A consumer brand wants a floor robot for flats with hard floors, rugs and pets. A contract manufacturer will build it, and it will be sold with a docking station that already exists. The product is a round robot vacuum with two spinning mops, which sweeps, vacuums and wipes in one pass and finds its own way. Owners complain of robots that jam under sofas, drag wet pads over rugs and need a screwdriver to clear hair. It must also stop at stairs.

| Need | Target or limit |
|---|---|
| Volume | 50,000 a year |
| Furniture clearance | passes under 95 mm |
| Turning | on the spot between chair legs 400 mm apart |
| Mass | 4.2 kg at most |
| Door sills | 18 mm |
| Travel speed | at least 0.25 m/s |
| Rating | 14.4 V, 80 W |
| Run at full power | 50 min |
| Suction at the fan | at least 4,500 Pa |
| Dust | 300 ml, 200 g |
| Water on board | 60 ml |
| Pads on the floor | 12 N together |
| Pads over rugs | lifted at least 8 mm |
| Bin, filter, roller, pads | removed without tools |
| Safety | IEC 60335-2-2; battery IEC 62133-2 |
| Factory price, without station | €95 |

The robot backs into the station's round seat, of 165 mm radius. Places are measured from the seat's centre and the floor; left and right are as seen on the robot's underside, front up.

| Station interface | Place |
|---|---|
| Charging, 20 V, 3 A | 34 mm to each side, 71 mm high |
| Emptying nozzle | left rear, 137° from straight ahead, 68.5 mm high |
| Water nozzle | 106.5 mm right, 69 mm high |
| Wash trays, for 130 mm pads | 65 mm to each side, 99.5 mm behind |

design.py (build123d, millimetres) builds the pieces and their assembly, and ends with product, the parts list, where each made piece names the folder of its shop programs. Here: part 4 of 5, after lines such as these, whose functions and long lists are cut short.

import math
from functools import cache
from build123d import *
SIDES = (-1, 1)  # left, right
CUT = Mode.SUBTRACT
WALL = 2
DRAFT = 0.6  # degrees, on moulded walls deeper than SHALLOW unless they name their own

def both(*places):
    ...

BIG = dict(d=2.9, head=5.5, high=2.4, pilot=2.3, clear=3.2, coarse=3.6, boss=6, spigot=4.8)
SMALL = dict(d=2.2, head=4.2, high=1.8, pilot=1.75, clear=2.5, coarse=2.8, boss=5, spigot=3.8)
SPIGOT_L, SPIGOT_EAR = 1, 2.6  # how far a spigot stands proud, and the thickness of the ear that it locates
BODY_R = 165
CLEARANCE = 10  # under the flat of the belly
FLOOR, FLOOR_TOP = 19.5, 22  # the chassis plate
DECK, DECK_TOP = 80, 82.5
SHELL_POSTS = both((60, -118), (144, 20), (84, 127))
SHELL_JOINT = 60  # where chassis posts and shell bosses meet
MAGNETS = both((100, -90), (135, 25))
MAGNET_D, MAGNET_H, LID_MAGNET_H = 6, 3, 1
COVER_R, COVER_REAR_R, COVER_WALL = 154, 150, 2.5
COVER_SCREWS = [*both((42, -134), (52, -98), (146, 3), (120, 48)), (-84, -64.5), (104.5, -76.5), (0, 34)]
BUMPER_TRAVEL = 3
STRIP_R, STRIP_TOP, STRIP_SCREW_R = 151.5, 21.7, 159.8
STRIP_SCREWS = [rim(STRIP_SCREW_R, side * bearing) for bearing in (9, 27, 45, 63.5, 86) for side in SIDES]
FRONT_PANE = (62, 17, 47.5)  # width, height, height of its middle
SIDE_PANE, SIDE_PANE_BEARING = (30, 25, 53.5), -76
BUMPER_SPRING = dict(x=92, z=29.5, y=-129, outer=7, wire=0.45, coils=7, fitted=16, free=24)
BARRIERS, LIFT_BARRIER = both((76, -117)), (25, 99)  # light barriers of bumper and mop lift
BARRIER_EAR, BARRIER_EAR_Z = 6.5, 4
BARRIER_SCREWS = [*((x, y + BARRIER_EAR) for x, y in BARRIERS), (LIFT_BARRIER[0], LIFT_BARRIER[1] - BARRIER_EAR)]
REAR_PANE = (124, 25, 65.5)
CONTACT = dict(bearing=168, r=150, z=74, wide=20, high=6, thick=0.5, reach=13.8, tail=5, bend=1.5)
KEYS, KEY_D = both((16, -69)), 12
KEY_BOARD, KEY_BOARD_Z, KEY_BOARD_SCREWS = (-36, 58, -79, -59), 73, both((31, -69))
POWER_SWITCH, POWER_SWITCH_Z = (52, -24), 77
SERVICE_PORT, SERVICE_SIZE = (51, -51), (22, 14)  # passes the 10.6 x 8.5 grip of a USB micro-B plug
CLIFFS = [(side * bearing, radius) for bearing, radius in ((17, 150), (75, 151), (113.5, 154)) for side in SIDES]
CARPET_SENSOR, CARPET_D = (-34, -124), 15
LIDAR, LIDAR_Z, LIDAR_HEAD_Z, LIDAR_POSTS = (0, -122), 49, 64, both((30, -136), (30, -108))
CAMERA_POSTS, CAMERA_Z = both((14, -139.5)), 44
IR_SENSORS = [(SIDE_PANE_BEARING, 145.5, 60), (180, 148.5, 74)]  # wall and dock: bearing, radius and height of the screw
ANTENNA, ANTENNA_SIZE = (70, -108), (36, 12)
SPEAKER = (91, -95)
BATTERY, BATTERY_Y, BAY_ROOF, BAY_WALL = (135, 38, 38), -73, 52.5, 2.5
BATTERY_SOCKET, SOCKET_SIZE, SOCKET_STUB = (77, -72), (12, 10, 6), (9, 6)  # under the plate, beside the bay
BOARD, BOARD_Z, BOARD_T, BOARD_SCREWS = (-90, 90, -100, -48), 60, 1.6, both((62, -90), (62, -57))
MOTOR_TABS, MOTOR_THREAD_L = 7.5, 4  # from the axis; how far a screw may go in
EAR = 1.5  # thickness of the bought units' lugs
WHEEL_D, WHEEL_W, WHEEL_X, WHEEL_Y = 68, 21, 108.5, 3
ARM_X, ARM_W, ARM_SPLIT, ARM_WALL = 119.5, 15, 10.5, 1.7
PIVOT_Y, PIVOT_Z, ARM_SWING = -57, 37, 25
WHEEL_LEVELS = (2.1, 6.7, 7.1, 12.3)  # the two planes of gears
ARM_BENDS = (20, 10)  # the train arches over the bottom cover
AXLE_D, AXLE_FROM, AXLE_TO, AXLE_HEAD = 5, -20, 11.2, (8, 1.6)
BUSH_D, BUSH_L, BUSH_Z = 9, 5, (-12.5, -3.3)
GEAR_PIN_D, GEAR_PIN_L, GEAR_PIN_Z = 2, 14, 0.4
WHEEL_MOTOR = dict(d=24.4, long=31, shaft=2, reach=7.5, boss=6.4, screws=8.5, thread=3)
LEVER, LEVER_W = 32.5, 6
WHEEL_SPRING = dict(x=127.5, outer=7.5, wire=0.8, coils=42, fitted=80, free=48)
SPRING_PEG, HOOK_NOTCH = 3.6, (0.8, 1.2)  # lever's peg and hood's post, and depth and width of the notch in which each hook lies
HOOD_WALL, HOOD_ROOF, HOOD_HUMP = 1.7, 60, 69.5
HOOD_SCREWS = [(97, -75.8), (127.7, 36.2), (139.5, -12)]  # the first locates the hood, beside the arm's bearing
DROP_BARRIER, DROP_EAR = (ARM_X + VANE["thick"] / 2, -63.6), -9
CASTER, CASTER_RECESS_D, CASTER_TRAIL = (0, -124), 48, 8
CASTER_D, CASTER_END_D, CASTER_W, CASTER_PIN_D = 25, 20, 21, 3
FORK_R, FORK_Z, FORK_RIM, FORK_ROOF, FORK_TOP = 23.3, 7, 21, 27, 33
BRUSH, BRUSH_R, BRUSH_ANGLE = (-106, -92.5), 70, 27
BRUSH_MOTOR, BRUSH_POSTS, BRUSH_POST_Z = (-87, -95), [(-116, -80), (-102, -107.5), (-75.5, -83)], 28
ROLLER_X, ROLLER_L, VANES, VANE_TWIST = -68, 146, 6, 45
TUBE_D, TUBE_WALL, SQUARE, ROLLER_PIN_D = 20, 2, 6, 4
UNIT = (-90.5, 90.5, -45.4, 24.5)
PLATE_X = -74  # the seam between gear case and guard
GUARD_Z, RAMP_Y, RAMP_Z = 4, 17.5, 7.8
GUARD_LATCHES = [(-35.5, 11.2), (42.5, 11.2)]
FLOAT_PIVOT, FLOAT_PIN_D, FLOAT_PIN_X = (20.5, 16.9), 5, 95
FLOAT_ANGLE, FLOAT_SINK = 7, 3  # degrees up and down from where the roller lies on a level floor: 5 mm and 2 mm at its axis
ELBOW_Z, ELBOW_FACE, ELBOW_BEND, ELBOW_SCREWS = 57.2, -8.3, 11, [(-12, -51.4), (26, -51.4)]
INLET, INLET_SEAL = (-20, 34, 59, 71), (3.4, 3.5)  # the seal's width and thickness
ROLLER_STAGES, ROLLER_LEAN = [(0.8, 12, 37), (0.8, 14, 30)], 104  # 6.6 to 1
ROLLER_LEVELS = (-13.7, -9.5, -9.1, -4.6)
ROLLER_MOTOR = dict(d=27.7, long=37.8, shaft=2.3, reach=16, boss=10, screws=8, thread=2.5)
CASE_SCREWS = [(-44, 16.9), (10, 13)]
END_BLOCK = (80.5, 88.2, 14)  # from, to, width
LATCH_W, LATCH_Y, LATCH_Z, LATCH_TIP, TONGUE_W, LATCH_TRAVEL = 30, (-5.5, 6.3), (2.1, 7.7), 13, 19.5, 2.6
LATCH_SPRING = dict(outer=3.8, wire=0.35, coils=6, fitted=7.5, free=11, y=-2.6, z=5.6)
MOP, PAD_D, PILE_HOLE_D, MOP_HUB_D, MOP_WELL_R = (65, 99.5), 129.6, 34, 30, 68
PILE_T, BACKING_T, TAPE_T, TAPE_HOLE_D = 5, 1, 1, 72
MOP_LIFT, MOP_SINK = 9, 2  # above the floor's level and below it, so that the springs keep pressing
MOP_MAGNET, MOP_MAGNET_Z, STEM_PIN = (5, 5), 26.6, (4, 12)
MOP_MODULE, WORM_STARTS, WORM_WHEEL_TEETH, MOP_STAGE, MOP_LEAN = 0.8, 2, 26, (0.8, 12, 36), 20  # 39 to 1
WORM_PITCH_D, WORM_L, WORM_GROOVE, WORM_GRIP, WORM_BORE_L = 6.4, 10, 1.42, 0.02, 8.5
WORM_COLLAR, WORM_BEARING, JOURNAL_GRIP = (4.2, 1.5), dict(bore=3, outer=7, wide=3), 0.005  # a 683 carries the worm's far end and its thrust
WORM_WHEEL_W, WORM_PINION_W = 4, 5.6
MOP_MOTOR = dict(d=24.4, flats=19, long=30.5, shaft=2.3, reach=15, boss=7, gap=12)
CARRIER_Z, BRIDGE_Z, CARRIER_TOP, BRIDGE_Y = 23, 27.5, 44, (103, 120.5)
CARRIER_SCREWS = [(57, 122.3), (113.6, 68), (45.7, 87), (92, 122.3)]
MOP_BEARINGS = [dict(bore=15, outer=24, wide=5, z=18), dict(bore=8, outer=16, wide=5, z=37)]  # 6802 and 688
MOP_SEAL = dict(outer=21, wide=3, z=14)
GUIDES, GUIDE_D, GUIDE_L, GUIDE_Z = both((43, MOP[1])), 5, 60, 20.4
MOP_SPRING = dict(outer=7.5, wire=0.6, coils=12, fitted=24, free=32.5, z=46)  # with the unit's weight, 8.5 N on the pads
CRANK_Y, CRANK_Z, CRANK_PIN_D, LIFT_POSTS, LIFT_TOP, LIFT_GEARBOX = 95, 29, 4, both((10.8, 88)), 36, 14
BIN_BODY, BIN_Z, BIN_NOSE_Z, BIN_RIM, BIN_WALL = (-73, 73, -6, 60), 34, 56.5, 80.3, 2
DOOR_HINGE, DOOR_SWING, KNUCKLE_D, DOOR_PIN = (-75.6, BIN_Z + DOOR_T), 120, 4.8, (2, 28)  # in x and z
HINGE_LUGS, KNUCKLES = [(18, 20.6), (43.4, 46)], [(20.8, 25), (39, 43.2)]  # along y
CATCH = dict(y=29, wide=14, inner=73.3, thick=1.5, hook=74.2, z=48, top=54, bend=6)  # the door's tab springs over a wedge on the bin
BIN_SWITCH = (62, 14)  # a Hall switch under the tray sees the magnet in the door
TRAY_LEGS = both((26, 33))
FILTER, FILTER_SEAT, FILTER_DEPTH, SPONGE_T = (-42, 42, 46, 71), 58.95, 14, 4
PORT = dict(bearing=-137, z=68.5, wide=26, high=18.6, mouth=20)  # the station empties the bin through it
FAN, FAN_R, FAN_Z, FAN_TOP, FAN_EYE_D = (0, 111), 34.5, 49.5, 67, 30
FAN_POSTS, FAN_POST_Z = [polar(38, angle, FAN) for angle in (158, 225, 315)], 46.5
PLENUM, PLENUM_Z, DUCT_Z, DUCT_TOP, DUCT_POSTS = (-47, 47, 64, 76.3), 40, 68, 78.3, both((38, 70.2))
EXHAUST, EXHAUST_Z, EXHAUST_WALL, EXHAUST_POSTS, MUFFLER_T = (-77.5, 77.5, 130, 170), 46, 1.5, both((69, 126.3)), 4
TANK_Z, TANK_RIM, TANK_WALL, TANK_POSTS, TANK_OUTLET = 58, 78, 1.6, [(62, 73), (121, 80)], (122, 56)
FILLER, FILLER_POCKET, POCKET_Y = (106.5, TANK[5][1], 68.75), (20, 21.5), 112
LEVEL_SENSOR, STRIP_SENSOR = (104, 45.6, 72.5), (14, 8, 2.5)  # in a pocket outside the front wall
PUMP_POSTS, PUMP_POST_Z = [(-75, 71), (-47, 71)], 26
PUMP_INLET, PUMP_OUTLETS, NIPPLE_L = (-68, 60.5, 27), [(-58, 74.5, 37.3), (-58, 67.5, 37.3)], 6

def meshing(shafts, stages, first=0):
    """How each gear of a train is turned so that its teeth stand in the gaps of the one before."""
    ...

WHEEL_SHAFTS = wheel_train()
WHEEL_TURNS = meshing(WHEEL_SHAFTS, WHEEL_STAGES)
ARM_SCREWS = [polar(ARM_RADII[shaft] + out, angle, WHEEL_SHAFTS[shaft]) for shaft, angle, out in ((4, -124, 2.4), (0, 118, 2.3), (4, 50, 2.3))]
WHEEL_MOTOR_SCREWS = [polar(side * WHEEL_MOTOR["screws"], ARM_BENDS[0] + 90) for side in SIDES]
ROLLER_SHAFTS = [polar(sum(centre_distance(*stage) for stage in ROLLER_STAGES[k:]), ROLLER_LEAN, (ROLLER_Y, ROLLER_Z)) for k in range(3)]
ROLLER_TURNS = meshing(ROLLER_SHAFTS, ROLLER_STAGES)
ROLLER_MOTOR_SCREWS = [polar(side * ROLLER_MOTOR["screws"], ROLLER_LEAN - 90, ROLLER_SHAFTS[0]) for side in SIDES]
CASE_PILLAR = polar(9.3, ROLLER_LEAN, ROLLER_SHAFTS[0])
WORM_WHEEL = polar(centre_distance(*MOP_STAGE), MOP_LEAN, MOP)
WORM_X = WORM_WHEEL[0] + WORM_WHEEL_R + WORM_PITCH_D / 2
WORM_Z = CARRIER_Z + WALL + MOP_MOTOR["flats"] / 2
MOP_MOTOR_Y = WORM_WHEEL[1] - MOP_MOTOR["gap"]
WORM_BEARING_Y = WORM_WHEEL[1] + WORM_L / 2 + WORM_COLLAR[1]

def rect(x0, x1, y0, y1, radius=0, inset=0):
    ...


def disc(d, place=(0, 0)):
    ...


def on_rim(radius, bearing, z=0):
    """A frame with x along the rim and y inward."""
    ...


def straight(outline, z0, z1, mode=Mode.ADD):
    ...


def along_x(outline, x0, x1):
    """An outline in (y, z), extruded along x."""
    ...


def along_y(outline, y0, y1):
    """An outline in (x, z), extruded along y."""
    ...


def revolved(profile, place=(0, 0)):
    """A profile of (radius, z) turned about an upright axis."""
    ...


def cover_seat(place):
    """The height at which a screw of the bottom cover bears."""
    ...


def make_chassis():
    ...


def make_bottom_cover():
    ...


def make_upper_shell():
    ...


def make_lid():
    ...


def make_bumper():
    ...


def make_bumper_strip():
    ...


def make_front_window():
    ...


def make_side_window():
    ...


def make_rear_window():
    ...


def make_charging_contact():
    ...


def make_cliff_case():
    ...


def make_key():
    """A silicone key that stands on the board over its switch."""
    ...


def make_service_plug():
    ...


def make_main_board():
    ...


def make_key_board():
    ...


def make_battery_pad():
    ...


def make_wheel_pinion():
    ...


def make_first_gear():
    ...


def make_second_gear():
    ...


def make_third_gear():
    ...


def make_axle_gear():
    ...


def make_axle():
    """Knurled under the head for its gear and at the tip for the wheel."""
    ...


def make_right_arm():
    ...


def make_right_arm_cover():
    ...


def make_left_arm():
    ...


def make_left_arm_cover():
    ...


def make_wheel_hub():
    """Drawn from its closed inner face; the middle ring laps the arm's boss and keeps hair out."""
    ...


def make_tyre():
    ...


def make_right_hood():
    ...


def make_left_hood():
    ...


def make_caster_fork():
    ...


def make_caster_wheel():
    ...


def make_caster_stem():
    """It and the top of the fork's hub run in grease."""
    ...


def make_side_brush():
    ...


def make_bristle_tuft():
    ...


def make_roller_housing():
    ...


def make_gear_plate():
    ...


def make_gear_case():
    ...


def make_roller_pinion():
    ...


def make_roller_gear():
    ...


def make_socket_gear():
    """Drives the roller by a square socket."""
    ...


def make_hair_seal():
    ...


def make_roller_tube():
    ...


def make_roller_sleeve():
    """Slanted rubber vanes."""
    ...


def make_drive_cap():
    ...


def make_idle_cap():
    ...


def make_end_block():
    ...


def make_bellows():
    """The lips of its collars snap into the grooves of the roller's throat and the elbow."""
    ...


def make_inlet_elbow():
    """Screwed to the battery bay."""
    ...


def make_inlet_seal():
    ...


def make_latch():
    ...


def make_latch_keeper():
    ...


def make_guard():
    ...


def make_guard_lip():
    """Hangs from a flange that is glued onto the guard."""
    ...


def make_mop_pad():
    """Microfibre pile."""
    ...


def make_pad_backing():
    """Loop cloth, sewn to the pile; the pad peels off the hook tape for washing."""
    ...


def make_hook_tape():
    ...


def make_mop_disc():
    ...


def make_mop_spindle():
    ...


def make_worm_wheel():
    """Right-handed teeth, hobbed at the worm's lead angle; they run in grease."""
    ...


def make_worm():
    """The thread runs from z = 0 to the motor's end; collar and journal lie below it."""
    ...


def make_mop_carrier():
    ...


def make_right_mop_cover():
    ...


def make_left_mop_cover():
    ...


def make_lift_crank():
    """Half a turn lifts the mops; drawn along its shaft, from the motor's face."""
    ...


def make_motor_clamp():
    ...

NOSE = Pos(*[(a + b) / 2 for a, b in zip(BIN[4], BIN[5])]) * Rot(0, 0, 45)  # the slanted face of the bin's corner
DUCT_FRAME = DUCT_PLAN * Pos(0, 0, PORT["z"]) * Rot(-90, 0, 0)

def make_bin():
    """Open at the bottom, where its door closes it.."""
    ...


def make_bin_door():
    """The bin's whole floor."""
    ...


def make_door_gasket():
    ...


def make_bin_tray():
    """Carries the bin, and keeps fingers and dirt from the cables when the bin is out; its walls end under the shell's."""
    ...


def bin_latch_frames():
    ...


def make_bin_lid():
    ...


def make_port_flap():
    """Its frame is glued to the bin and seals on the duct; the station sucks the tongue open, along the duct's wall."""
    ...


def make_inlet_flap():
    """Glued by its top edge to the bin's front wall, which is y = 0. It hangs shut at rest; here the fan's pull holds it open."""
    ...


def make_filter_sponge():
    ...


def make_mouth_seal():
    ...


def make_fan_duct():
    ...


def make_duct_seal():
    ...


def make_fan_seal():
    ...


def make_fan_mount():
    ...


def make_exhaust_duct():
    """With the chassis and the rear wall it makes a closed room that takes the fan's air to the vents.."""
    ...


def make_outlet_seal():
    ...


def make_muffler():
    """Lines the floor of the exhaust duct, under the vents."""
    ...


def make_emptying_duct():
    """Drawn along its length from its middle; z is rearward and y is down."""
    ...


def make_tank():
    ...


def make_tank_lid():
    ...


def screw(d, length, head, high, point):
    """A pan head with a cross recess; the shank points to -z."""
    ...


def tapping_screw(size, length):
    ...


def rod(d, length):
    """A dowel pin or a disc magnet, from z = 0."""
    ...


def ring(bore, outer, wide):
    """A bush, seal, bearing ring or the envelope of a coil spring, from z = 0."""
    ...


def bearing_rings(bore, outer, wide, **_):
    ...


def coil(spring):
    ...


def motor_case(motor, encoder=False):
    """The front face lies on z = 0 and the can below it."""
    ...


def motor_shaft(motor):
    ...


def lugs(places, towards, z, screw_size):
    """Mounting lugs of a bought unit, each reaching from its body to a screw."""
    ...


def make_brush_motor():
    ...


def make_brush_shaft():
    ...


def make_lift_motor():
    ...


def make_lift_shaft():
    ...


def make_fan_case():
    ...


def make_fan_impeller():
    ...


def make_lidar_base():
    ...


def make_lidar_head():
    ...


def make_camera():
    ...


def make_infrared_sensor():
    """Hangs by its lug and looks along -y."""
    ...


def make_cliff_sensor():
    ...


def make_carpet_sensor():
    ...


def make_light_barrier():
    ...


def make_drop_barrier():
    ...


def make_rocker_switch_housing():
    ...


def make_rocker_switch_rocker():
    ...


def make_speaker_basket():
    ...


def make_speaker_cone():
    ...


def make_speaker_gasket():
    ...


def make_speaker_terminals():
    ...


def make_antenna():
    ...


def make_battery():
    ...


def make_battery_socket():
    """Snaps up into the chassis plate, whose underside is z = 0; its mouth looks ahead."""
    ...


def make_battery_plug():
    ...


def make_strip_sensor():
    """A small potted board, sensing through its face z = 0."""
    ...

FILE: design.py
def make_pump():
    (x0, y), (x1, _) = PUMP_POSTS
    with BuildPart() as pump:
        straight(rect(x0 + 3.5, x1 - 3.5, y - 6.5, y + 6.5, 2), FLOOR_TOP + 0.5, FLOOR_TOP + 13)
        straight(rect(x0 + 3.5, x0 + 13, y - 6.5, y + 6.5, 2), FLOOR_TOP + 13, FLOOR_TOP + 17.5)
        add([solid for x, y_out, z in PUMP_OUTLETS for solid in along_x(disc(2.4, (y_out, z)), x0 + 12, x)])
        add(along_y(disc(2.4, PUMP_INLET[::2]), PUMP_INLET[1], y))
        lugs(PUMP_POSTS, [(x0 + 6, y), (x1 - 6, y)], PUMP_POST_Z, SMALL)
    return pump.part


def make_filter():
    """Pleats in a soft frame with a flange; drawn in (x, z) like its window, with z into the bin. Two fingers pinch the rib in its middle."""
    z0, z1 = FILTER[2:]
    with BuildPart() as cassette:
        straight(rect(*FILTER, radius=3, inset=-0.2), 0, FILTER_DEPTH)
        straight(rect(*FILTER, radius=3, inset=-1.3), 0, -0.7)
        straight([rect(side * x - 1.2, side * x + 1.2, z0 + 3, z1 - 3) for side in SIDES for x in range(17, 38, 4)], -1, 7, CUT)
        straight([rect(side * 1.2, side * 14, z0 + 4, z1 - 4, 2) for side in SIDES], -1, 8, CUT)
        straight(rect(*FILTER, radius=3, inset=2), FILTER_DEPTH - SPONGE_T, FILTER_DEPTH, CUT)
    return cassette.part


def make_filler_valve():
    """Pushed in from outside, through the shell into the tank, whose wall ends at z = 0."""
    seat = POCKET_Y - FILLER[1]
    with BuildPart() as valve:
        add(revolved([(0, -6), (1, -6), (3.6, -3.4), (4.5, -1.8), (4.2, -1.8), (4.2, 0), (4.5, 0), (4.5, seat), (6.5, seat), (6.5, seat + 1.5), (3, seat + 1.5), (2.4, -1), (0, -4)]))
    return valve.part


# Places

OVER = Rot(180, 0, 0)
RIGHTWARD = Plane.YZ.location  # z to the right, y up
FORWARD = Rot(90, 0, 0)  # z ahead, y up
REARWARD = Rot(0, 0, 180) * FORWARD


def arm_frame(side):
    return Pos(side * ARM_X, PIVOT_Y, PIVOT_Z) * RIGHTWARD


def in_arm(side, place, z, turn=0, over=False):
    """The left arm is the right one's mirror image, so the pieces that they share are turned over in it."""
    return arm_frame(side) * Pos(*place, side * z) * Rot(0, 0, turn) * Rot(180 * (over != (side < 0)), 0, 0)


def in_case(place, z, turn=0):
    return Pos(PLATE_X, 0, 0) * RIGHTWARD * Pos(*place, z) * Rot(0, 0, turn)


def on_roller(x):
    return in_case(ROLLER_SHAFTS[2], x - PLATE_X, ROLLER_TURNS[2])


def on_mop(side, z=0):
    wheel, spindle = ((side * x, y) for x, y in (WORM_WHEEL, MOP))
    return Pos(*spindle, z) * Rot(0, 0, meshing([wheel, spindle], [MOP_STAGE])[1])


def on_worm(side, y):
    """z along the worm, x toward its wheel."""
    return Pos(side * WORM_X, y, WORM_Z) * REARWARD * Rot(0, 0, 90 - 90 * side)


def from_above(places, z):
    return [Pos(*place, z) for place in places]


def from_below(places, z):
    return [Pos(*place, z) * OVER for place in places]


if __name__ == "__main__":
    big, small, small_long = tapping_screw(BIG, 9.5), tapping_screw(SMALL, 6.5), tapping_screw(SMALL, 9.5)
    wheel_screw, motor_screw = screw(3, 5, 5.6, 2.4, False), screw(2.5, 5, 5, 2.1, False)
    cliff_case, cliff_sensor, barrier, infrared = make_cliff_case(), make_cliff_sensor(), make_light_barrier(), make_infrared_sensor()
    key, contact, tuft, fan_mount = make_key(), make_charging_contact(), make_bristle_tuft(), make_fan_mount()
    wheel_motor, wheel_shaft, wheel_pinion = motor_case(WHEEL_MOTOR, encoder=True), motor_shaft(WHEEL_MOTOR), make_wheel_pinion()
    first_gear, second_gear, third_gear, axle_gear = make_first_gear(), make_second_gear(), make_third_gear(), make_axle_gear()
    axle, hub, tyre, bush, gear_pin = make_axle(), make_wheel_hub(), make_tyre(), ring(AXLE_D + 0.03, BUSH_D, BUSH_L), rod(GEAR_PIN_D, GEAR_PIN_L)
    latch, keeper, latch_spring = make_latch(), make_latch_keeper(), coil(LATCH_SPRING)
    mop_motor, mop_shaft, worm, worm_wheel = motor_case(MOP_MOTOR), motor_shaft(MOP_MOTOR), make_worm(), make_worm_wheel()
    spindle, mop_disc, mop_pad, backing, hook_tape = make_mop_spindle(), make_mop_disc(), make_mop_pad(), make_pad_backing(), make_hook_tape()
    worm_rings = bearing_rings(**WORM_BEARING)
    lower_rings, upper_rings, roller_rings = bearing_rings(**MOP_BEARINGS[0]), bearing_rings(**MOP_BEARINGS[1]), bearing_rings(12, 21, 5)
    magnet, thin_magnet = rod(MAGNET_D, MAGNET_H), rod(MAGNET_D, LID_MAGNET_H)
    latch_frames = [Pos(*place, GUARD_Z) for place in GUARD_LATCHES] + bin_latch_frames()
    wheel_face = WHEEL_X - WHEEL_W / 2 - ARM_X
    drop_frames = [Pos(side * DROP_BARRIER[0], DROP_BARRIER[1], HOOD_ROOF + HOOD_WALL) * Rot(0, 0, 90 - 90 * side) for side in SIDES]
    speaker_frame = Pos(*SPEAKER, FLOOR_TOP) * OVER
    barrier_frames = [*from_above(BARRIERS, FLOOR_TOP), Pos(*LIFT_BARRIER, FLOOR_TOP) * Rot(0, 0, 180)]
    plug_frame = Pos(BATTERY_SOCKET[0], BATTERY_SOCKET[1] - SOCKET_SIZE[1] / 2, FLOOR - SOCKET_SIZE[2] / 2)
    brush_frame, crank_frame = Pos(*BRUSH) * Rot(0, 0, BRUSH_ANGLE), Pos(0, CRANK_Y, CRANK_Z) * REARWARD
    caster_axle = Pos(CASTER[0], CASTER[1] - CASTER_TRAIL, CASTER_D / 2) * RIGHTWARD
    contact_frames = [on_rim(CONTACT["r"], side * CONTACT["bearing"], CONTACT["z"]) for side in SIDES]
    infrared_frames = [on_rim(radius, bearing, z) for bearing, radius, z in IR_SENSORS]

    assembly = Compound(children=[
        Pos() * make_chassis(),  # Chassis-1
        Pos() * make_bottom_cover(),  # Bottom cover-1
        *[Pos(*place, cover_seat(place)) * OVER * big for place in COVER_SCREWS],  # Cover screw
        Pos() * make_upper_shell(),  # Upper shell-1
        *[place * big for place in from_below(SHELL_POSTS, SHELL_JOINT - WALL)],  # Shell screw
        *[place * magnet for place in from_above(MAGNETS, DECK_TOP - MAGNET_H)],  # Shell magnet
        Pos(0, 0, DECK_TOP) * make_lid(),  # Lid-1
        *[place * thin_magnet for place in from_above(MAGNETS, DECK_TOP)],  # Lid magnet
        Pos(0, 0, REAR_PANE[2]) * REARWARD * make_rear_window(),  # Rear window-1
        *[frame * contact for frame in contact_frames],  # Charging contact
        *[frame * Pos(0, 0, -CONTACT["thick"]) * OVER * small for frame in contact_frames],  # Contact screw
        *[Pos(*place) * key for place in KEYS],  # Key
        Pos(0, 0, KEY_BOARD_Z) * make_key_board(),  # Key board-1
        *[place * small for place in from_below(KEY_BOARD_SCREWS, KEY_BOARD_Z)],  # Key board screw
        Pos(*POWER_SWITCH, POWER_SWITCH_Z) * make_rocker_switch_housing(),  # Power switch-1
        Pos(*POWER_SWITCH, POWER_SWITCH_Z) * make_rocker_switch_rocker(),  # Power rocker-1
        Pos(*SERVICE_PORT, DECK_TOP) * make_service_plug(),  # Service plug-1
        *[frame * infrared for frame in infrared_frames],  # Infrared sensor
        *[frame * Pos(0, 0, -EAR) * OVER * small for frame in infrared_frames],  # Infrared sensor screw

        Pos() * make_bumper(),  # Bumper-1
        Pos() * make_bumper_strip(),  # Bumper strip-1
        *[place * small for place in from_below(STRIP_SCREWS, STRIP_TOP)],  # Strip screw
        Pos(0, 0, FRONT_PANE[2]) * FORWARD * make_front_window(),  # Front window-1
        Pos(0, 0, SIDE_PANE[2]) * Rot(0, 0, -90) * FORWARD * make_side_window(),  # Side window-1
        *[Pos(side * BUMPER_SPRING["x"], BUMPER_SPRING["y"], BUMPER_SPRING["z"]) * REARWARD * coil(BUMPER_SPRING) for side in SIDES],  # Bumper spring
        *[frame * barrier for frame in barrier_frames],  # Light barrier
        *[place * small for place in from_above(BARRIER_SCREWS, FLOOR_TOP + BARRIER_EAR_Z + EAR)],  # Barrier screw

        *[on_rim(radius, bearing) * cliff_case for bearing, radius in CLIFFS],  # Cliff case
        *[on_rim(radius, bearing) * cliff_sensor for bearing, radius in CLIFFS],  # Cliff sensor
        Pos(*CARPET_SENSOR) * make_carpet_sensor(),  # Carpet sensor-1
        Pos() * make_lidar_base(),  # Lidar base-1
        Pos(*LIDAR) * make_lidar_head(),  # Lidar head-1
        *[place * big for place in from_above(LIDAR_POSTS, LIDAR_Z + EAR)],  # Lidar screw
        Pos() * make_camera(),  # Camera-1
        *[place * small for place in from_above(CAMERA_POSTS, CAMERA_Z + EAR)],  # Camera screw
        speaker_frame * make_speaker_basket(),  # Speaker-1
        speaker_frame * make_speaker_cone(),  # Speaker cone-1
        speaker_frame * make_speaker_gasket(),  # Speaker gasket-1
        speaker_frame * make_speaker_terminals(),  # Speaker terminals-1
        Pos(*ANTENNA, DECK) * make_antenna(),  # Antenna-1
        Pos(0, BATTERY_Y, CLEARANCE + COVER_WALL) * make_battery(),  # Battery-1
        *[Pos(side * 38, BATTERY_Y, BAY_ROOF - 3) * make_battery_pad() for side in SIDES],  # Battery pad
        Pos(*BATTERY_SOCKET, FLOOR) * make_battery_socket(),  # Battery socket-1
        plug_frame * make_battery_plug(),  # Battery plug-1
        Pos(0, 0, BOARD_Z) * make_main_board(),  # Main board-1
        *[place * small for place in from_above(BOARD_SCREWS, BOARD_Z + BOARD_T)],  # Board screw

        arm_frame(-1) * make_left_arm(),  # Left arm-1
        arm_frame(1) * make_right_arm(),  # Right arm-1
        arm_frame(-1) * make_left_arm_cover(),  # Left arm cover-1
        arm_frame(1) * make_right_arm_cover(),  # Right arm cover-1
        *[in_arm(side, place, ARM_SPLIT + SPIGOT_EAR) * small for side in SIDES for place in ARM_SCREWS],  # Arm screw
        *[in_arm(side, (0, 0), 0, ARM_BENDS[0]) * wheel_motor for side in SIDES],  # Wheel motor
        *[in_arm(side, (0, 0), 0) * wheel_shaft for side in SIDES],  # Wheel motor shaft
        *[in_arm(side, place, ARM_WALL) * wheel_screw for side in SIDES for place in WHEEL_MOTOR_SCREWS],  # Wheel motor screw
        *[in_arm(side, (0, 0), WHEEL_LEVELS[0], WHEEL_TURNS[0]) * wheel_pinion for side in SIDES],  # Wheel pinion
        *[in_arm(side, place, GEAR_PIN_Z) * gear_pin for side in SIDES for place in WHEEL_SHAFTS[1:4]],  # Gear pin
        *[in_arm(side, WHEEL_SHAFTS[1], WHEEL_LEVELS[0], WHEEL_TURNS[1]) * first_gear for side in SIDES],  # First gear
        *[in_arm(side, WHEEL_SHAFTS[2], WHEEL_LEVELS[3], WHEEL_TURNS[2], over=True) * second_gear for side in SIDES],  # Second gear
        *[in_arm(side, WHEEL_SHAFTS[3], WHEEL_LEVELS[0], WHEEL_TURNS[3]) * third_gear for side in SIDES],  # Third gear
        *[in_arm(side, WHEEL_SHAFTS[4], 0, WHEEL_TURNS[4]) * axle_gear for side in SIDES],  # Axle gear
        *[in_arm(side, WHEEL_SHAFTS[4], z) * bush for side in SIDES for z in BUSH_Z],  # Axle bush
        *[in_arm(side, WHEEL_SHAFTS[4], 0) * axle for side in SIDES],  # Axle
        *[in_arm(side, WHEEL_SHAFTS[4], wheel_face) * hub for side in SIDES],  # Wheel hub
        *[in_arm(side, WHEEL_SHAFTS[4], wheel_face) * tyre for side in SIDES],  # Tyre
        Pos() * make_left_hood(),  # Left hood-1
        Pos() * make_right_hood(),  # Right hood-1
        *[place * big for place in from_below(both(*HOOD_SCREWS), FLOOR)],  # Hood screw
        *[Pos(side * WHEEL_SPRING["x"], PIVOT_Y + SPRING_PEG / 2, PIVOT_Z + LEVER) * REARWARD * coil(WHEEL_SPRING) for side in SIDES],  # Wheel spring
        *[frame * make_drop_barrier() for frame in drop_frames],  # Drop barrier
        *[frame * Pos(DROP_EAR, 0, BARRIER_EAR_Z + EAR) * small for frame in drop_frames],  # Drop barrier screw

        Pos(*CASTER) * make_caster_fork(),  # Caster fork-1
        Pos(*CASTER) * make_caster_stem(),  # Caster stem-1
        caster_axle * make_caster_wheel(),  # Caster wheel-1
        caster_axle * Pos(0, 0, -15) * rod(CASTER_PIN_D, 30),  # Caster pin-1

        Pos() * make_brush_motor(),  # Brush motor-1
        brush_frame * make_brush_shaft(),  # Brush shaft-1
        *[place * small for place in from_above(BRUSH_POSTS, BRUSH_POST_Z + EAR)],  # Brush motor screw
        brush_frame * make_side_brush(),  # Side brush-1
        *[brush_frame * Rot(0, 0, 120 * k) * tuft for k in range(3)],  # Bristle tuft

        Pos() * make_roller_housing(),  # Roller housing-1
        Pos() * make_bellows(),  # Bellows-1
        Pos() * make_inlet_elbow(),  # Inlet elbow-1
        Pos(0, ELBOW_FACE + INLET_SEAL[1], 0) * FORWARD * make_inlet_seal(),  # Inlet seal-1
        *[place * small for place in from_above(ELBOW_SCREWS, BAY_ROOF + WALL + 1.6)],  # Elbow screw
        in_case((0, 0), 0) * make_gear_plate(),  # Gear plate-1
        in_case((0, 0), 0) * make_gear_case(),  # Gear case-1
        *[in_case(place, -WALL) * OVER * small_long for place in CASE_SCREWS],  # Case screw
        in_case(CASE_PILLAR, UNIT[0] - PLATE_X + WALL) * OVER * small,  # Pillar screw-1
        in_case(ROLLER_SHAFTS[0], WALL, ROLLER_LEAN) * OVER * motor_case(ROLLER_MOTOR),  # Roller motor-1
        in_case(ROLLER_SHAFTS[0], WALL) * OVER * motor_shaft(ROLLER_MOTOR),  # Roller motor shaft-1
        *[in_case(place, 0) * OVER * motor_screw for place in ROLLER_MOTOR_SCREWS],  # Roller motor screw
        in_case(ROLLER_SHAFTS[0], ROLLER_LEVELS[0], ROLLER_TURNS[0]) * make_roller_pinion(),  # Roller pinion-1
        in_case(ROLLER_SHAFTS[1], ROLLER_LEVELS[0], ROLLER_TURNS[1]) * make_roller_gear(),  # Roller gear-1
        in_case(ROLLER_SHAFTS[1], -15) * rod(3, 14),  # Roller gear pin-1
        on_roller(PLATE_X) * make_socket_gear(),  # Socket gear-1
        on_roller(PLATE_X - 4) * roller_rings[0],  # Roller bearing inner-1
        on_roller(PLATE_X - 4) * roller_rings[1],  # Roller bearing outer-1
        on_roller(PLATE_X + WALL) * make_hair_seal(),  # Hair seal-1
        on_roller(ROLLER_X) * make_roller_tube(),  # Roller tube-1
        on_roller(ROLLER_X) * make_roller_sleeve(),  # Roller sleeve-1
        on_roller(ROLLER_X) * OVER * make_drive_cap(),  # Drive cap-1
        on_roller(ROLLER_X + ROLLER_L) * make_idle_cap(),  # Idle cap-1
        on_roller(ROLLER_X + ROLLER_L - 5) * rod(ROLLER_PIN_D, 12),  # Roller pin-1
        in_case(ROLLER_SHAFTS[2], END_BLOCK[0] - PLATE_X) * make_end_block(),  # End block-1
        on_roller(END_BLOCK[0]) * ring(ROLLER_PIN_D + 0.03, 8, 4),  # Roller bush-1
        Pos() * make_guard(),  # Guard-1
        Pos() * make_guard_lip(),  # Guard lip-1
        *[frame * latch for frame in latch_frames],  # Latch
        *[frame * keeper for frame in latch_frames],  # Latch keeper
        *[frame * Pos(0, LATCH_SPRING["y"], LATCH_SPRING["z"]) * REARWARD * latch_spring for frame in latch_frames],  # Latch spring

        Pos() * make_mop_carrier(),  # Mop carrier-1
        Pos() * make_left_mop_cover(),  # Left mop cover-1
        Pos() * make_right_mop_cover(),  # Right mop cover-1
        *[place * small for place in from_above(both(*CARRIER_SCREWS), CARRIER_TOP + SPIGOT_EAR)],  # Mop cover screw
        *[on_worm(side, MOP_MOTOR_Y) * mop_motor for side in SIDES],  # Mop motor
        *[on_worm(side, MOP_MOTOR_Y) * mop_shaft for side in SIDES],  # Mop motor shaft
        *[on_worm(side, WORM_WHEEL[1] + WORM_L / 2) * OVER * worm for side in SIDES],  # Worm
        *[on_worm(side, WORM_BEARING_Y) * worm_rings[0] for side in SIDES],  # Worm bearing inner
        *[on_worm(side, WORM_BEARING_Y) * worm_rings[1] for side in SIDES],  # Worm bearing outer
        *[place * worm_wheel for place in from_below(both(WORM_WHEEL), WORM_Z + WORM_WHEEL_W / 2)],  # Worm wheel
        *[place * rod(3, 20) for place in from_above(both(WORM_WHEEL), CARRIER_Z + 0.8)],  # Worm wheel pin
        *[on_mop(side) * spindle for side in SIDES],  # Mop spindle
        *[on_mop(side, MOP_MAGNET_Z) * rod(*MOP_MAGNET) for side in SIDES],  # Mop magnet
        *[on_mop(side, MOP_BEARINGS[0]["z"]) * lower_rings[0] for side in SIDES],  # Lower bearing inner
        *[on_mop(side, MOP_BEARINGS[0]["z"]) * lower_rings[1] for side in SIDES],  # Lower bearing outer
        *[on_mop(side, MOP_BEARINGS[1]["z"]) * upper_rings[0] for side in SIDES],  # Upper bearing inner
        *[on_mop(side, MOP_BEARINGS[1]["z"]) * upper_rings[1] for side in SIDES],  # Upper bearing outer
        *[on_mop(side, MOP_SEAL["z"]) * ring(MOP_BEARINGS[0]["bore"] - 0.3, MOP_SEAL["outer"], MOP_SEAL["wide"]) for side in SIDES],  # Mop seal
        *[on_mop(side) * mop_disc for side in SIDES],  # Mop disc
        *[on_mop(side, MOP_MAGNET_Z - STEM_PIN[1]) * rod(*STEM_PIN) for side in SIDES],  # Stem pin
        *[on_mop(side, PILE_T + BACKING_T) * hook_tape for side in SIDES],  # Hook tape
        *[on_mop(side, PILE_T) * backing for side in SIDES],  # Pad backing
        *[on_mop(side) * mop_pad for side in SIDES],  # Mop pad
        *[place * rod(GUIDE_D, GUIDE_L) for place in from_above(GUIDES, GUIDE_Z)],  # Guide pin
        *[place * coil(MOP_SPRING) for place in from_above(GUIDES, MOP_SPRING["z"])],  # Mop spring
        crank_frame * make_lift_motor(),  # Lift motor-1
        crank_frame * make_lift_shaft(),  # Lift shaft-1
        crank_frame * make_lift_crank(),  # Lift crank-1
        Pos() * make_motor_clamp(),  # Motor clamp-1
        *[place * small for place in from_above(LIFT_POSTS, LIFT_TOP + WALL)],  # Clamp screw

        Pos() * make_bin_tray(),  # Bin tray-1
        *[place * big for place in from_below(TRAY_LEGS, FLOOR)],  # Tray screw
        Pos() * make_bin(),  # Bin-1
        Pos() * make_bin_lid(),  # Bin lid-1
        Pos() * make_bin_door(),  # Bin door-1
        Pos(0, 0, DOOR_HINGE[1]) * make_door_gasket(),  # Door gasket-1

        Pos(DOOR_HINGE[0], HINGE_LUGS[0][0], DOOR_HINGE[1]) * REARWARD * rod(*DOOR_PIN),  # Door pin-1
        Pos(*BIN_SWITCH, BIN_Z) * thin_magnet,  # Door magnet-1
        Pos(*BIN_SWITCH, BIN_Z - WALL) * OVER * make_strip_sensor(),  # Bin switch-1
        Pos(0, FILTER_SEAT, 0) * FORWARD * make_filter(),  # Filter-1
        Pos(0, FILTER_SEAT - FILTER_DEPTH + SPONGE_T, 0) * FORWARD * make_filter_sponge(),  # Filter sponge-1
        NOSE * Pos(0, -0.1, PORT["z"]) * REARWARD * make_port_flap(),  # Port flap-1
        Pos(0, BIN_BODY[2] + BIN_WALL, BIN_RIM) * Rot(DRAFT, 0, 0) * Pos(0, 0, -BIN_RIM) * make_inlet_flap(),  # Inlet flap-1
        DUCT_FRAME * make_emptying_duct(),  # Emptying duct-1
        Pos(*FAN) * make_fan_case(),  # Fan-1
        Pos(*FAN) * make_fan_impeller(),  # Impeller-1
        *[place * fan_mount for place in from_above(FAN_POSTS, FAN_POST_Z)],  # Fan mount
        Pos(*FAN, FAN_TOP) * make_fan_seal(),  # Fan seal-1
        Pos() * make_fan_duct(),  # Fan duct-1
        *[place * big for place in from_above(DUCT_POSTS, PLENUM_Z + WALL)],  # Duct screw
        Pos(0, 0, DUCT_TOP) * make_duct_seal(),  # Duct seal-1
        Pos(0, PLENUM[2] + 0.4, 0) * FORWARD * make_mouth_seal(),  # Mouth seal-1
        Pos() * make_exhaust_duct(),  # Exhaust duct-1
        *[place * small for place in from_above(EXHAUST_POSTS, EXHAUST_Z + EXHAUST_WALL)],  # Exhaust screw
        Pos(0, 0, EXHAUST_Z + EXHAUST_WALL) * make_outlet_seal(),  # Outlet seal-1
        Pos(0, 0, FLOOR_TOP) * make_muffler(),  # Muffler-1
        Pos() * make_tank(),  # Tank-1
        Pos() * make_tank_lid(),  # Tank lid-1
        Pos(*FILLER) * REARWARD * make_filler_valve(),  # Filler valve-1
        Pos(*LEVEL_SENSOR) * FORWARD * Pos(0, 0, -STRIP_SENSOR[2] / 2) * make_strip_sensor(),  # Level sensor-1
        *[place * big for place in from_below(TANK_POSTS, TANK_Z - WALL)],  # Tank screw
        Pos() * make_pump(),  # Pump-1
        *[place * small for place in from_above(PUMP_POSTS, PUMP_POST_Z + EAR)],  # Pump screw
    ])

    X, Y, UP, DOWN, LEFT, AHEAD = [1, 0, 0], [0, 1, 0], [0, 0, 1], [0, 0, -1], [-1, 0, 0], [0, -1, 0]
    HANDS = [(1, -1, "left", "Left"), (2, 1, "right", "Right")]  # copy number, side, names
    BLACK, GREY, WHITE = "#1c1c1e plastic", "#2b2b2e plastic", "#e8e4d8 plastic"

    def made(material, finish, *names):
        return {name: {"folder": name.lower().replace(" ", "_"), "material": material, "finish": finish} for name in names}

    def standard(size, *names, finish="blackened steel"):
        return {name: {"bought": size, "finish": finish} for name in names}

    def unit(bought, material, finish, **parts):
        return {name.replace("_", " "): {"bought": bought, "material": material, "finish": finish, "grams": grams} for name, grams in parts.items()}

    def tapped(d, places, z0, z1):
        return [{"male": False, "d": d, "pitch": {2.5: 0.45, 3: 0.5}[d], "from": [*place, z0], "to": [*place, z1]} for place in places]

    def copies(name, last, first=1):
        return [f"{name}-{number}" for number in range(first, last + 1)]

    def share(name, each, number):
        """The copies that belong to one side."""
        return copies(name, each * number, each * (number - 1) + 1)

    def put(way, travel, *names):
        return {"put": [copy for name in names for copy in ([name] if isinstance(name, str) else name)], "from": way, "travel": travel}

    def group(name, first, *steps):
        return {"group": name, "steps": [{"put": first if isinstance(first, list) else [first]}, *steps]}

    def hinge(name, on, at, axis, **more):
        return {"name": name, "type": "hinge", "on": on, "moves": name, "at": list(at), "axis": axis, **more}

    def slide(name, on, at, axis, travel, **more):
        return {"name": name, "type": "slide", "on": on, "moves": name, "at": list(at), "axis": axis, "range": [0, travel], **more}

    def mesh(follows, drive, ratio, *between):
        return {"follows": follows, "drive": drive, "ratio": ratio, "between": list(between)}

    def spring(copy, start, end, frame, length):
        return {"copy": copy, "from": [start, list(frame.position)], "to": [end, list((frame * Pos(0, 0, length)).position)]}

    loudspeaker = "small loudspeaker 28 x 5, 8 ohm, 0.5 W"
    pieces = {
        **made("ABS", BLACK, "Roller housing", "Roller tube", "Drive cap", "Idle cap", "Bin tray", "Motor clamp", "Fan duct", "Emptying duct", "Latch keeper",
               "Inlet elbow", "Exhaust duct", "Mop disc"),
        **made("PC-ABS V0", BLACK, "Chassis", "Bottom cover", "Upper shell"),  # they enclose the lithium pack and its charger
        **made("ABS", "#242426 plastic", "Guard"),
        **made("PC-ABS", BLACK, "Bumper", "Bumper strip"),
        **made("PC", "#101014 plastic", "Front window", "Side window", "Rear window", "Cliff case"),
        **made("PC", BLACK, "Lid"),
        **made("PC", "clear", "Bin", "Bin lid", "Bin door"),
        **made("PA6-GF30", BLACK, "Left arm", "Right arm", "Left arm cover", "Right arm cover", "Mop carrier", "Left mop cover", "Right mop cover",
               "Gear plate", "Gear case", "Left hood", "Right hood"),
        **made("acetal (POM)", WHITE, "Wheel pinion", "Second gear", "Axle gear", "Roller pinion", "Socket gear", "Worm wheel", "Lift crank"),
        **made("PA6", WHITE, "First gear", "Third gear", "Roller gear", "Mop spindle"),
        **made("acetal (POM)", BLACK, "Wheel hub", "Latch", "End block", "Caster wheel"),
        **made("PA6", BLACK, "Caster fork"),
        **made("TPU", GREY, "Tyre", "Side brush"),
        **made("rubber EPDM", "#0c0c0c rubber", "Roller sleeve", "Guard lip", "Port flap", "Inlet flap"),
        **made("silicone", GREY, "Bellows", "Key", "Service plug", "Fan mount"),
        **made("PP", WHITE, "Tank", "Tank lid"),
        **made("foam", "dark grey foam", "Battery pad", "Filter sponge", "Mouth seal", "Duct seal", "Fan seal", "Muffler", "Inlet seal", "Outlet seal", "Door gasket"),
        **made("felt", "grey felt", "Hair seal"),
        **made("fabric", "#a9a9ab fabric", "Mop pad", "Pad backing"),
        **made("fabric", "black fabric", "Hook tape"),
        **made("cold-heading steel C10C", "zinc steel", "Axle", "Caster stem"),
        **made("brass C360", "brass", "Worm"),
        **made("phosphor bronze", "nickel", "Charging contact"),
        **made("stainless steel 304", "stainless steel", "Wheel spring", "Bumper spring", "Mop spring", "Latch spring"),
        **made("FR4", "green", "Main board", "Key board"),
        **standard("TAPPING 2.9x9.5", "Cover screw", "Shell screw", "Lidar screw", "Hood screw", "Tray screw", "Duct screw", "Tank screw"),
        **standard("TAPPING 2.2x6.5", "Strip screw", "Key board screw", "Infrared sensor screw", "Barrier screw", "Camera screw", "Arm screw",
                   "Brush motor screw", "Pillar screw", "Mop cover screw", "Clamp screw", "Pump screw", "Board screw", "Drop barrier screw",
                   "Contact screw", "Elbow screw", "Exhaust screw"),
        **standard("TAPPING 2.2x9.5", "Case screw"),
        **standard("ISO7045 M3x5", "Wheel motor screw"),  # every machine screw has a locking patch
        **standard("ISO7045 M2.5x5", "Roller motor screw"),
        **standard("ISO2338 2x14", "Gear pin", finish="steel"),
        **standard("ISO2338 3x14", "Roller gear pin", finish="steel"),
        **standard("ISO2338 3x20", "Worm wheel pin", finish="steel"),
        **standard("ISO2338 3x30", "Caster pin"),
        **standard("ISO2338 5x60", "Guide pin", finish="steel"),
        **unit("half-length grooved pin ISO 8745 4 x 12", "steel", "steel", Roller_pin=1.2),
        **unit("half-length grooved pin ISO 8745 2 x 28", "stainless steel", "stainless steel", Door_pin=0.7),
        **unit("grooved pin ISO 8740 4 x 12", "steel", "zinc steel", Stem_pin=1.2),
        **standard("MAGNET 6x3", "Shell magnet", finish="nickel"),
        **standard("MAGNET 5x5", "Mop magnet", finish="nickel"),
        **standard("MAGNET 6x1", "Lid magnet", "Door magnet", finish="nickel"),
        **standard("BEARING 6801", "Roller bearing inner", "Roller bearing outer", finish="steel"),
        **standard("BEARING 6802", "Lower bearing inner", "Lower bearing outer", finish="steel"),
        **standard("BEARING 688", "Upper bearing inner", "Upper bearing outer", finish="steel"),
        **standard("BEARING 683", "Worm bearing inner", "Worm bearing outer", finish="steel"),
        **unit("sintered bronze bush 5 x 9 x 5", "bronze", "bronze", Axle_bush=1.5),
        **unit("sintered bronze bush 4 x 8 x 4", "bronze", "bronze", Roller_bush=1),
        **unit("lip seal 15 x 21 x 3, NBR", "rubber", "black rubber", Mop_seal=1),
        **unit("brushed DC motor 370, 12 V 4 W, 5600 rpm, 5 mN m, stall 25 mN m, with knurled shaft and two-channel 8-pole Hall encoder", "steel", "zinc steel", Wheel_motor=56, Wheel_motor_shaft=0.3),
        **unit("small brushed DC motor 385, 12 V 11 W, 9500 rpm, 8 mN m, stall 50 mN m, with knurled shaft", "steel", "zinc steel", Roller_motor=75, Roller_motor_shaft=0.6),
        **unit("brushed DC motor 280, flat can, 12 V 8 W, 7200 rpm, 7 mN m, stall 32 mN m, with knurled shaft", "steel", "zinc steel", Mop_motor=48, Mop_motor_shaft=0.5),
        **unit("spur gear motor 16 mm, 12 V, 30 rpm, 0.12 N m, stall 0.35 N m at 0.4 A", "steel", "zinc steel", Lift_motor=24, Lift_shaft=0.6),
        **unit("flat gear motor 40:1, 12 V, 200 rpm, 0.02 N m, stall 0.1 N m at 0.6 A, with grooved hexagon shaft", "ABS", GREY, Brush_motor=46, Brush_shaft=2),
        **unit("brushless fan motor with centrifugal impeller, scroll and driver, 14.4 V 3 A, 33000 rpm, 5500 Pa", "PBT", GREY, Fan=125, Impeller=15),
        **unit("time-of-flight lidar on its brushless spin motor, 12 m, 5 V 1 W, 6 turns a second", "ABS", BLACK, Lidar_base=45, Lidar_head=20),
        **unit("camera and line laser module 5 V 1 W", "ABS", BLACK, Camera=18),
        **unit("infrared distance and beacon sensor 3.3 V", "PC", BLACK, Infrared_sensor=2),
        **unit("infrared reflective sensor, emitter and receiver on a strip, 3.3 V", "FR4", "green", Cliff_sensor=1.5),
        **unit("ultrasonic sensor 300 kHz, 15 mm, 5 V", "aluminium", "#0c0c0c paint", Carpet_sensor=5),
        **unit("slotted optical switch, 4 mm gap, 3.3 V", "PC", BLACK, Light_barrier=1, Drop_barrier=1),
        **unit("snap-in right-angle socket, 3 poles at 3 mm, keyed, 8.5 A", "PA66", BLACK, Battery_socket=1.5),
        **unit("crimp plug on the pack's lead, 3 poles at 3 mm, keyed, 8.5 A", "PA66", BLACK, Battery_plug=1),
        **unit("Hall switch on a potted strip, 3.3 V", "PC", BLACK, Bin_switch=0.5),
        **unit("capacitive liquid level sensor on a potted strip, 3.3 V", "PC", BLACK, Level_sensor=0.5),
        **unit("rectangular rocker switch 21 x 15, cut-out 19.2 x 13, 1-pole, 10 A", "PA66", BLACK, Power_switch=3, Power_rocker=1),
        **unit(loudspeaker, "zinc steel", "zinc steel", Speaker=5.2),
        **unit(loudspeaker, "paper or polyester film", "black", Speaker_cone=0.16),
        **unit(loudspeaker, "grey board", "grey", Speaker_gasket=0.08),
        **unit(loudspeaker, "epoxy board with solder pads", "green", Speaker_terminals=0.03),
        **unit("lithium-ion battery pack 14.4 V 5200 mAh, 8 cells 18650, with protection board, thermistor and lead", "PVC", "blue plastic", Battery=410),
        **unit("self-adhesive Wi-Fi antenna 2.4 GHz, 36 x 12, with coaxial lead", "FR4", "black", Antenna=1),
        **unit("solenoid metering pump 12 V 2 W, two outlets", "PP", GREY, Pump=22),
        **unit("pleated HEPA filter cassette 84 x 25 x 14 with mesh prefilter, in a soft frame", "TPE", "white", Filter=12),
        **unit("silicone duckbill valve 8 mm", "silicone", GREY, Filler_valve=1),
        **unit("tuft of nylon bristles 0.15 mm", "nylon", "#a4a8ad plastic", Bristle_tuft=0.3),
    }
    for name, motor in (("Wheel motor", WHEEL_MOTOR), ("Roller motor", ROLLER_MOTOR)):
        pieces[name]["threads"] = tapped(motor["thread"], [(0, side * motor["screws"]) for side in SIDES], 0, -MOTOR_THREAD_L)
    pieces["Speaker cone"]["flexible"] = True

    bodies = {
        "frame": ["Chassis-1"],
        "bumper": ["Bumper-1", "Bumper strip-1", "Front window-1", "Side window-1", *copies("Strip screw", 10)],
        "lid": ["Lid-1", *copies("Lid magnet", 4)],
        "bin": ["Bin-1", "Bin lid-1", "Filter-1", "Filter sponge-1", "Port flap-1", "Inlet flap-1", "Door pin-1", *copies("Latch keeper", 4, 3), *copies("Latch spring", 4, 3)],
        "bin door": ["Bin door-1", "Door gasket-1", "Door magnet-1"],
        "caster swivel": ["Caster fork-1", "Caster pin-1"],
        "caster wheel": ["Caster wheel-1"],
        "side brush": ["Brush shaft-1", "Side brush-1", *copies("Bristle tuft", 3)],
        "roller float": ["Roller housing-1", "Gear plate-1", "Gear case-1", *copies("Case screw", 2), "Pillar screw-1", "Roller motor-1",
                         *copies("Roller motor screw", 2), "Roller gear pin-1", "Roller bearing outer-1", "Hair seal-1", "End block-1", "Roller bush-1",
                         "Guard-1", "Guard lip-1", *copies("Latch keeper", 2), *copies("Latch spring", 2)],
        "roller": ["Socket gear-1", "Roller bearing inner-1", "Roller tube-1", "Roller sleeve-1", "Drive cap-1", "Idle cap-1", "Roller pin-1"],
        "roller gear": ["Roller gear-1"],
        "roller rotor": ["Roller motor shaft-1", "Roller pinion-1"],
        "mop lift": ["Mop carrier-1", "Left mop cover-1", "Right mop cover-1", *copies("Mop cover screw", 8),
                     *(copy for name in ("Mop motor", "Worm wheel pin", "Lower bearing outer", "Upper bearing outer", "Worm bearing outer", "Mop seal") for copy in copies(name, 2))],
        "lift crank": ["Lift shaft-1", "Lift crank-1"],
        "lidar": ["Lidar head-1"],
        "fan": ["Impeller-1"],
        "power switch": ["Power rocker-1"],
    }
    lid_off, bin_out = 260, 200
    unlatched = {"lid": lid_off, "front bin latch": LATCH_TRAVEL, "rear bin latch": LATCH_TRAVEL}
    joints = [
        slide("bumper", "frame", (0, -BODY_R, STRIP_TOP), Y, BUMPER_TRAVEL),  # a knock on one side also turns it about the other side's lug
        slide("lid", "frame", (0, 0, DECK_TOP), UP, lid_off, loose=True),
        slide("bin", "frame", (0, 27, BIN_Z), UP, bin_out, comes_out=True, holds_by="hand", after=unlatched),
        hinge("bin door", "bin", (DOOR_HINGE[0], CATCH["y"], DOOR_HINGE[1]), Y, range=[0, DOOR_SWING], holds_by=["Bin door-1", "Bin-1"], after={**unlatched, "bin": bin_out, "door catch": CATCH["bend"]}),
        hinge("caster swivel", "frame", (*CASTER, FORK_TOP), UP),
        hinge("caster wheel", "caster swivel", caster_axle.position, X),
        hinge("side brush", "frame", (*BRUSH, 14), UP),
        # on a level floor the roller carries its unit, clear of the lower stop
        hinge("roller float", "frame", (0, *FLOAT_PIVOT), LEFT, range=[-FLOAT_SINK, FLOAT_ANGLE], lifted=True),
        *(hinge(name, "roller float", (PLATE_X, *shaft), X) for name, shaft in zip(("roller rotor", "roller gear", "roller"), ROLLER_SHAFTS)),
        hinge("lift crank", "frame", crank_frame.position, Y, range=[0, 180]),
        # on a level floor the pads carry the mop unit, clear of its crank; it sinks only over a hollow or when the robot is lifted
        slide("mop lift", "frame", (0, MOP[1], BRIDGE_Z), UP, MOP_LIFT, range=[-MOP_SINK, MOP_LIFT], lifted=True),
        hinge("lidar", "frame", (*LIDAR, LIDAR_HEAD_Z), UP),
        hinge("fan", "frame", (*FAN, FAN_Z), UP),
        hinge("power switch", "frame", (*POWER_SWITCH, POWER_SWITCH_Z + 1), Y, range=[0, 20], holds_by=["Power switch-1", "Power rocker-1"]),
    ]
    stops = [
        {"joint": "bumper", "at": 0, "between": ["Bumper strip-1", "Chassis-1"]},
        {"joint": "bumper", "at": BUMPER_TRAVEL, "between": ["Bumper-1", "Chassis-1"]},
        {"joint": "bin", "at": 0, "between": ["Bin door-1", "Bin tray-1"]},
        {"joint": "bin door", "at": DOOR_SWING, "between": ["Bin door-1", "Bin-1"]},
        {"joint": "roller float", "at": -FLOAT_SINK, "between": ["Roller housing-1", "Bottom cover-1"]},
        {"joint": "roller float", "at": FLOAT_ANGLE, "between": ["Roller housing-1", "Chassis-1"]},
    ]
    couples = [
        mesh("roller gear", "roller", -ROLLER_STAGES[1][2] / ROLLER_STAGES[1][1], "Roller gear-1", "Socket gear-1"),
        mesh("roller rotor", "roller gear", -ROLLER_STAGES[0][2] / ROLLER_STAGES[0][1], "Roller pinion-1", "Roller gear-1"),
    ]
    followers = [{"joint": "mop lift", "between": ["Mop carrier-1", "Lift crank-1"], "toward": -1}]
    drives = [
        {"joint": "roller", "by": ["Roller motor-1", "Roller motor shaft-1"], "rated": 0.045, "peak": 0.18, "speed": 7800},
        {"joint": "side brush", "by": ["Brush motor-1", "Brush shaft-1"], "rated": 0.02, "peak": 0.1, "speed": 1200},
        {"joint": "lift crank", "by": ["Lift motor-1", "Lift shaft-1"], "rated": 0.12, "peak": 0.35, "speed": 180},
        {"joint": "lidar", "by": ["Lidar base-1", "Lidar head-1"], "rated": 0.002, "peak": 0.005, "speed": 2160},
        {"joint": "fan", "by": ["Fan-1", "Impeller-1"], "rated": 0.01, "peak": 0.02, "speed": 198000},
    ]
    springs = []
    joins = [
        *([magnet, "Upper shell-1", "glue"] for magnet in copies("Shell magnet", 4)),
        *([magnet, "Lid-1", "glue"] for magnet in copies("Lid magnet", 4)),
        *([name, "Upper shell-1", how] for name, how in (("Rear window-1", "glue"), ("Antenna-1", "glue"), ("Emptying duct-1", "glue"), ("Power switch-1", "snap"), ("Service plug-1", "press"))),
        ["Front window-1", "Bumper-1", "glue"], ["Side window-1", "Bumper-1", "glue"],
        *([f"Cliff sensor-{n}", f"Cliff case-{n}", "glue"] for n in range(1, 7)),
        ["Speaker gasket-1", "Chassis-1", "glue"], ["Muffler-1", "Chassis-1", "glue"], ["Battery socket-1", "Chassis-1", "snap"],
        ["Battery plug-1", "Battery socket-1", "press"], ["Carpet sensor-1", "Chassis-1", "glue"],
        *([foam, "Chassis-1", "glue"] for foam in copies("Battery pad", 2)),
        ["Caster stem-1", "Chassis-1", "snap"], ["Caster pin-1", "Caster fork-1", "snap"], ["Side brush-1", "Brush shaft-1", "snap"],
        *([tuft, "Side brush-1", "glue"] for tuft in copies("Bristle tuft", 3)),  # each is also wedged in by a wire anchor
        ["Bellows-1", "Inlet elbow-1", "press"], ["Inlet seal-1", "Inlet elbow-1", "glue"],
        ["Roller bearing outer-1", "Gear plate-1", "press"], ["Roller bearing inner-1", "Socket gear-1", "press"],
        ["Roller gear pin-1", "Gear plate-1", "press"], ["Hair seal-1", "Gear plate-1", "glue"], ["Roller pinion-1", "Roller motor shaft-1", "press"],
        *([name, "Roller tube-1", "glue"] for name in ("Roller sleeve-1", "Drive cap-1", "Idle cap-1")),
        ["Roller pin-1", "Idle cap-1", "press"], ["Roller bush-1", "End block-1", "press"], ["Guard lip-1", "Guard-1", "glue"],
        *([latch, "Roller housing-1", "snap"] for latch in copies("Latch", 2)),  # sprung slides, opened by hand
        ["Lift crank-1", "Lift shaft-1", "press"],
        ["Bin lid-1", "Bin-1", "weld"], ["Filter-1", "Bin-1", "press"], ["Filter sponge-1", "Filter-1", "press"], ["Port flap-1", "Bin-1", "glue"], ["Inlet flap-1", "Bin-1", "glue"],
        ["Door pin-1", "Bin-1", "press"], ["Door gasket-1", "Bin door-1", "glue"], ["Door magnet-1", "Bin door-1", "glue"], ["Bin switch-1", "Bin tray-1", "glue"],
        *([mount, "Chassis-1", "press"] for mount in copies("Fan mount", 3)),
        ["Fan seal-1", "Fan-1", "glue"], ["Duct seal-1", "Fan duct-1", "glue"], ["Mouth seal-1", "Fan duct-1", "glue"], ["Outlet seal-1", "Exhaust duct-1", "glue"],
        ["Tank lid-1", "Tank-1", "weld"], ["Filler valve-1", "Tank-1", "press"], ["Level sensor-1", "Tank-1", "press"],
    ]

    latches = [("left guard latch", "roller float", "Guard-1"), ("right guard latch", "roller float", "Guard-1"), ("front bin latch", "bin", "Bin lid-1"), ("rear bin latch", "bin", "Bin lid-1")]
    latch_steps = []
    for n, ((name, on, plate), frame) in enumerate(zip(latches, latch_frames), 1):
        bodies[name] = [f"Latch-{n}"]
        joints.append(slide(name, on, frame.position, [round(v) for v in (frame * Pos(0, -1)).position - frame.position], LATCH_TRAVEL))
        stops += [{"joint": name, "at": 0, "between": [f"Latch-{n}", f"Latch keeper-{n}"]}, {"joint": name, "at": LATCH_TRAVEL, "between": [f"Latch-{n}", plate]}]
        springs.append(spring(f"Latch spring-{n}", on, name, frame * Pos(0, LATCH_SPRING["y"], LATCH_SPRING["z"]) * REARWARD, LATCH_SPRING["fitted"]))
        joins.append([f"Latch keeper-{n}", plate, "weld"])
        latch_steps.append([put(DOWN if on == "bin" else UP, 20, f"{piece}-{n}") for piece in ("Latch", "Latch spring", "Latch keeper")])

    arm_groups, mop_groups, mop_steps = [], [], []
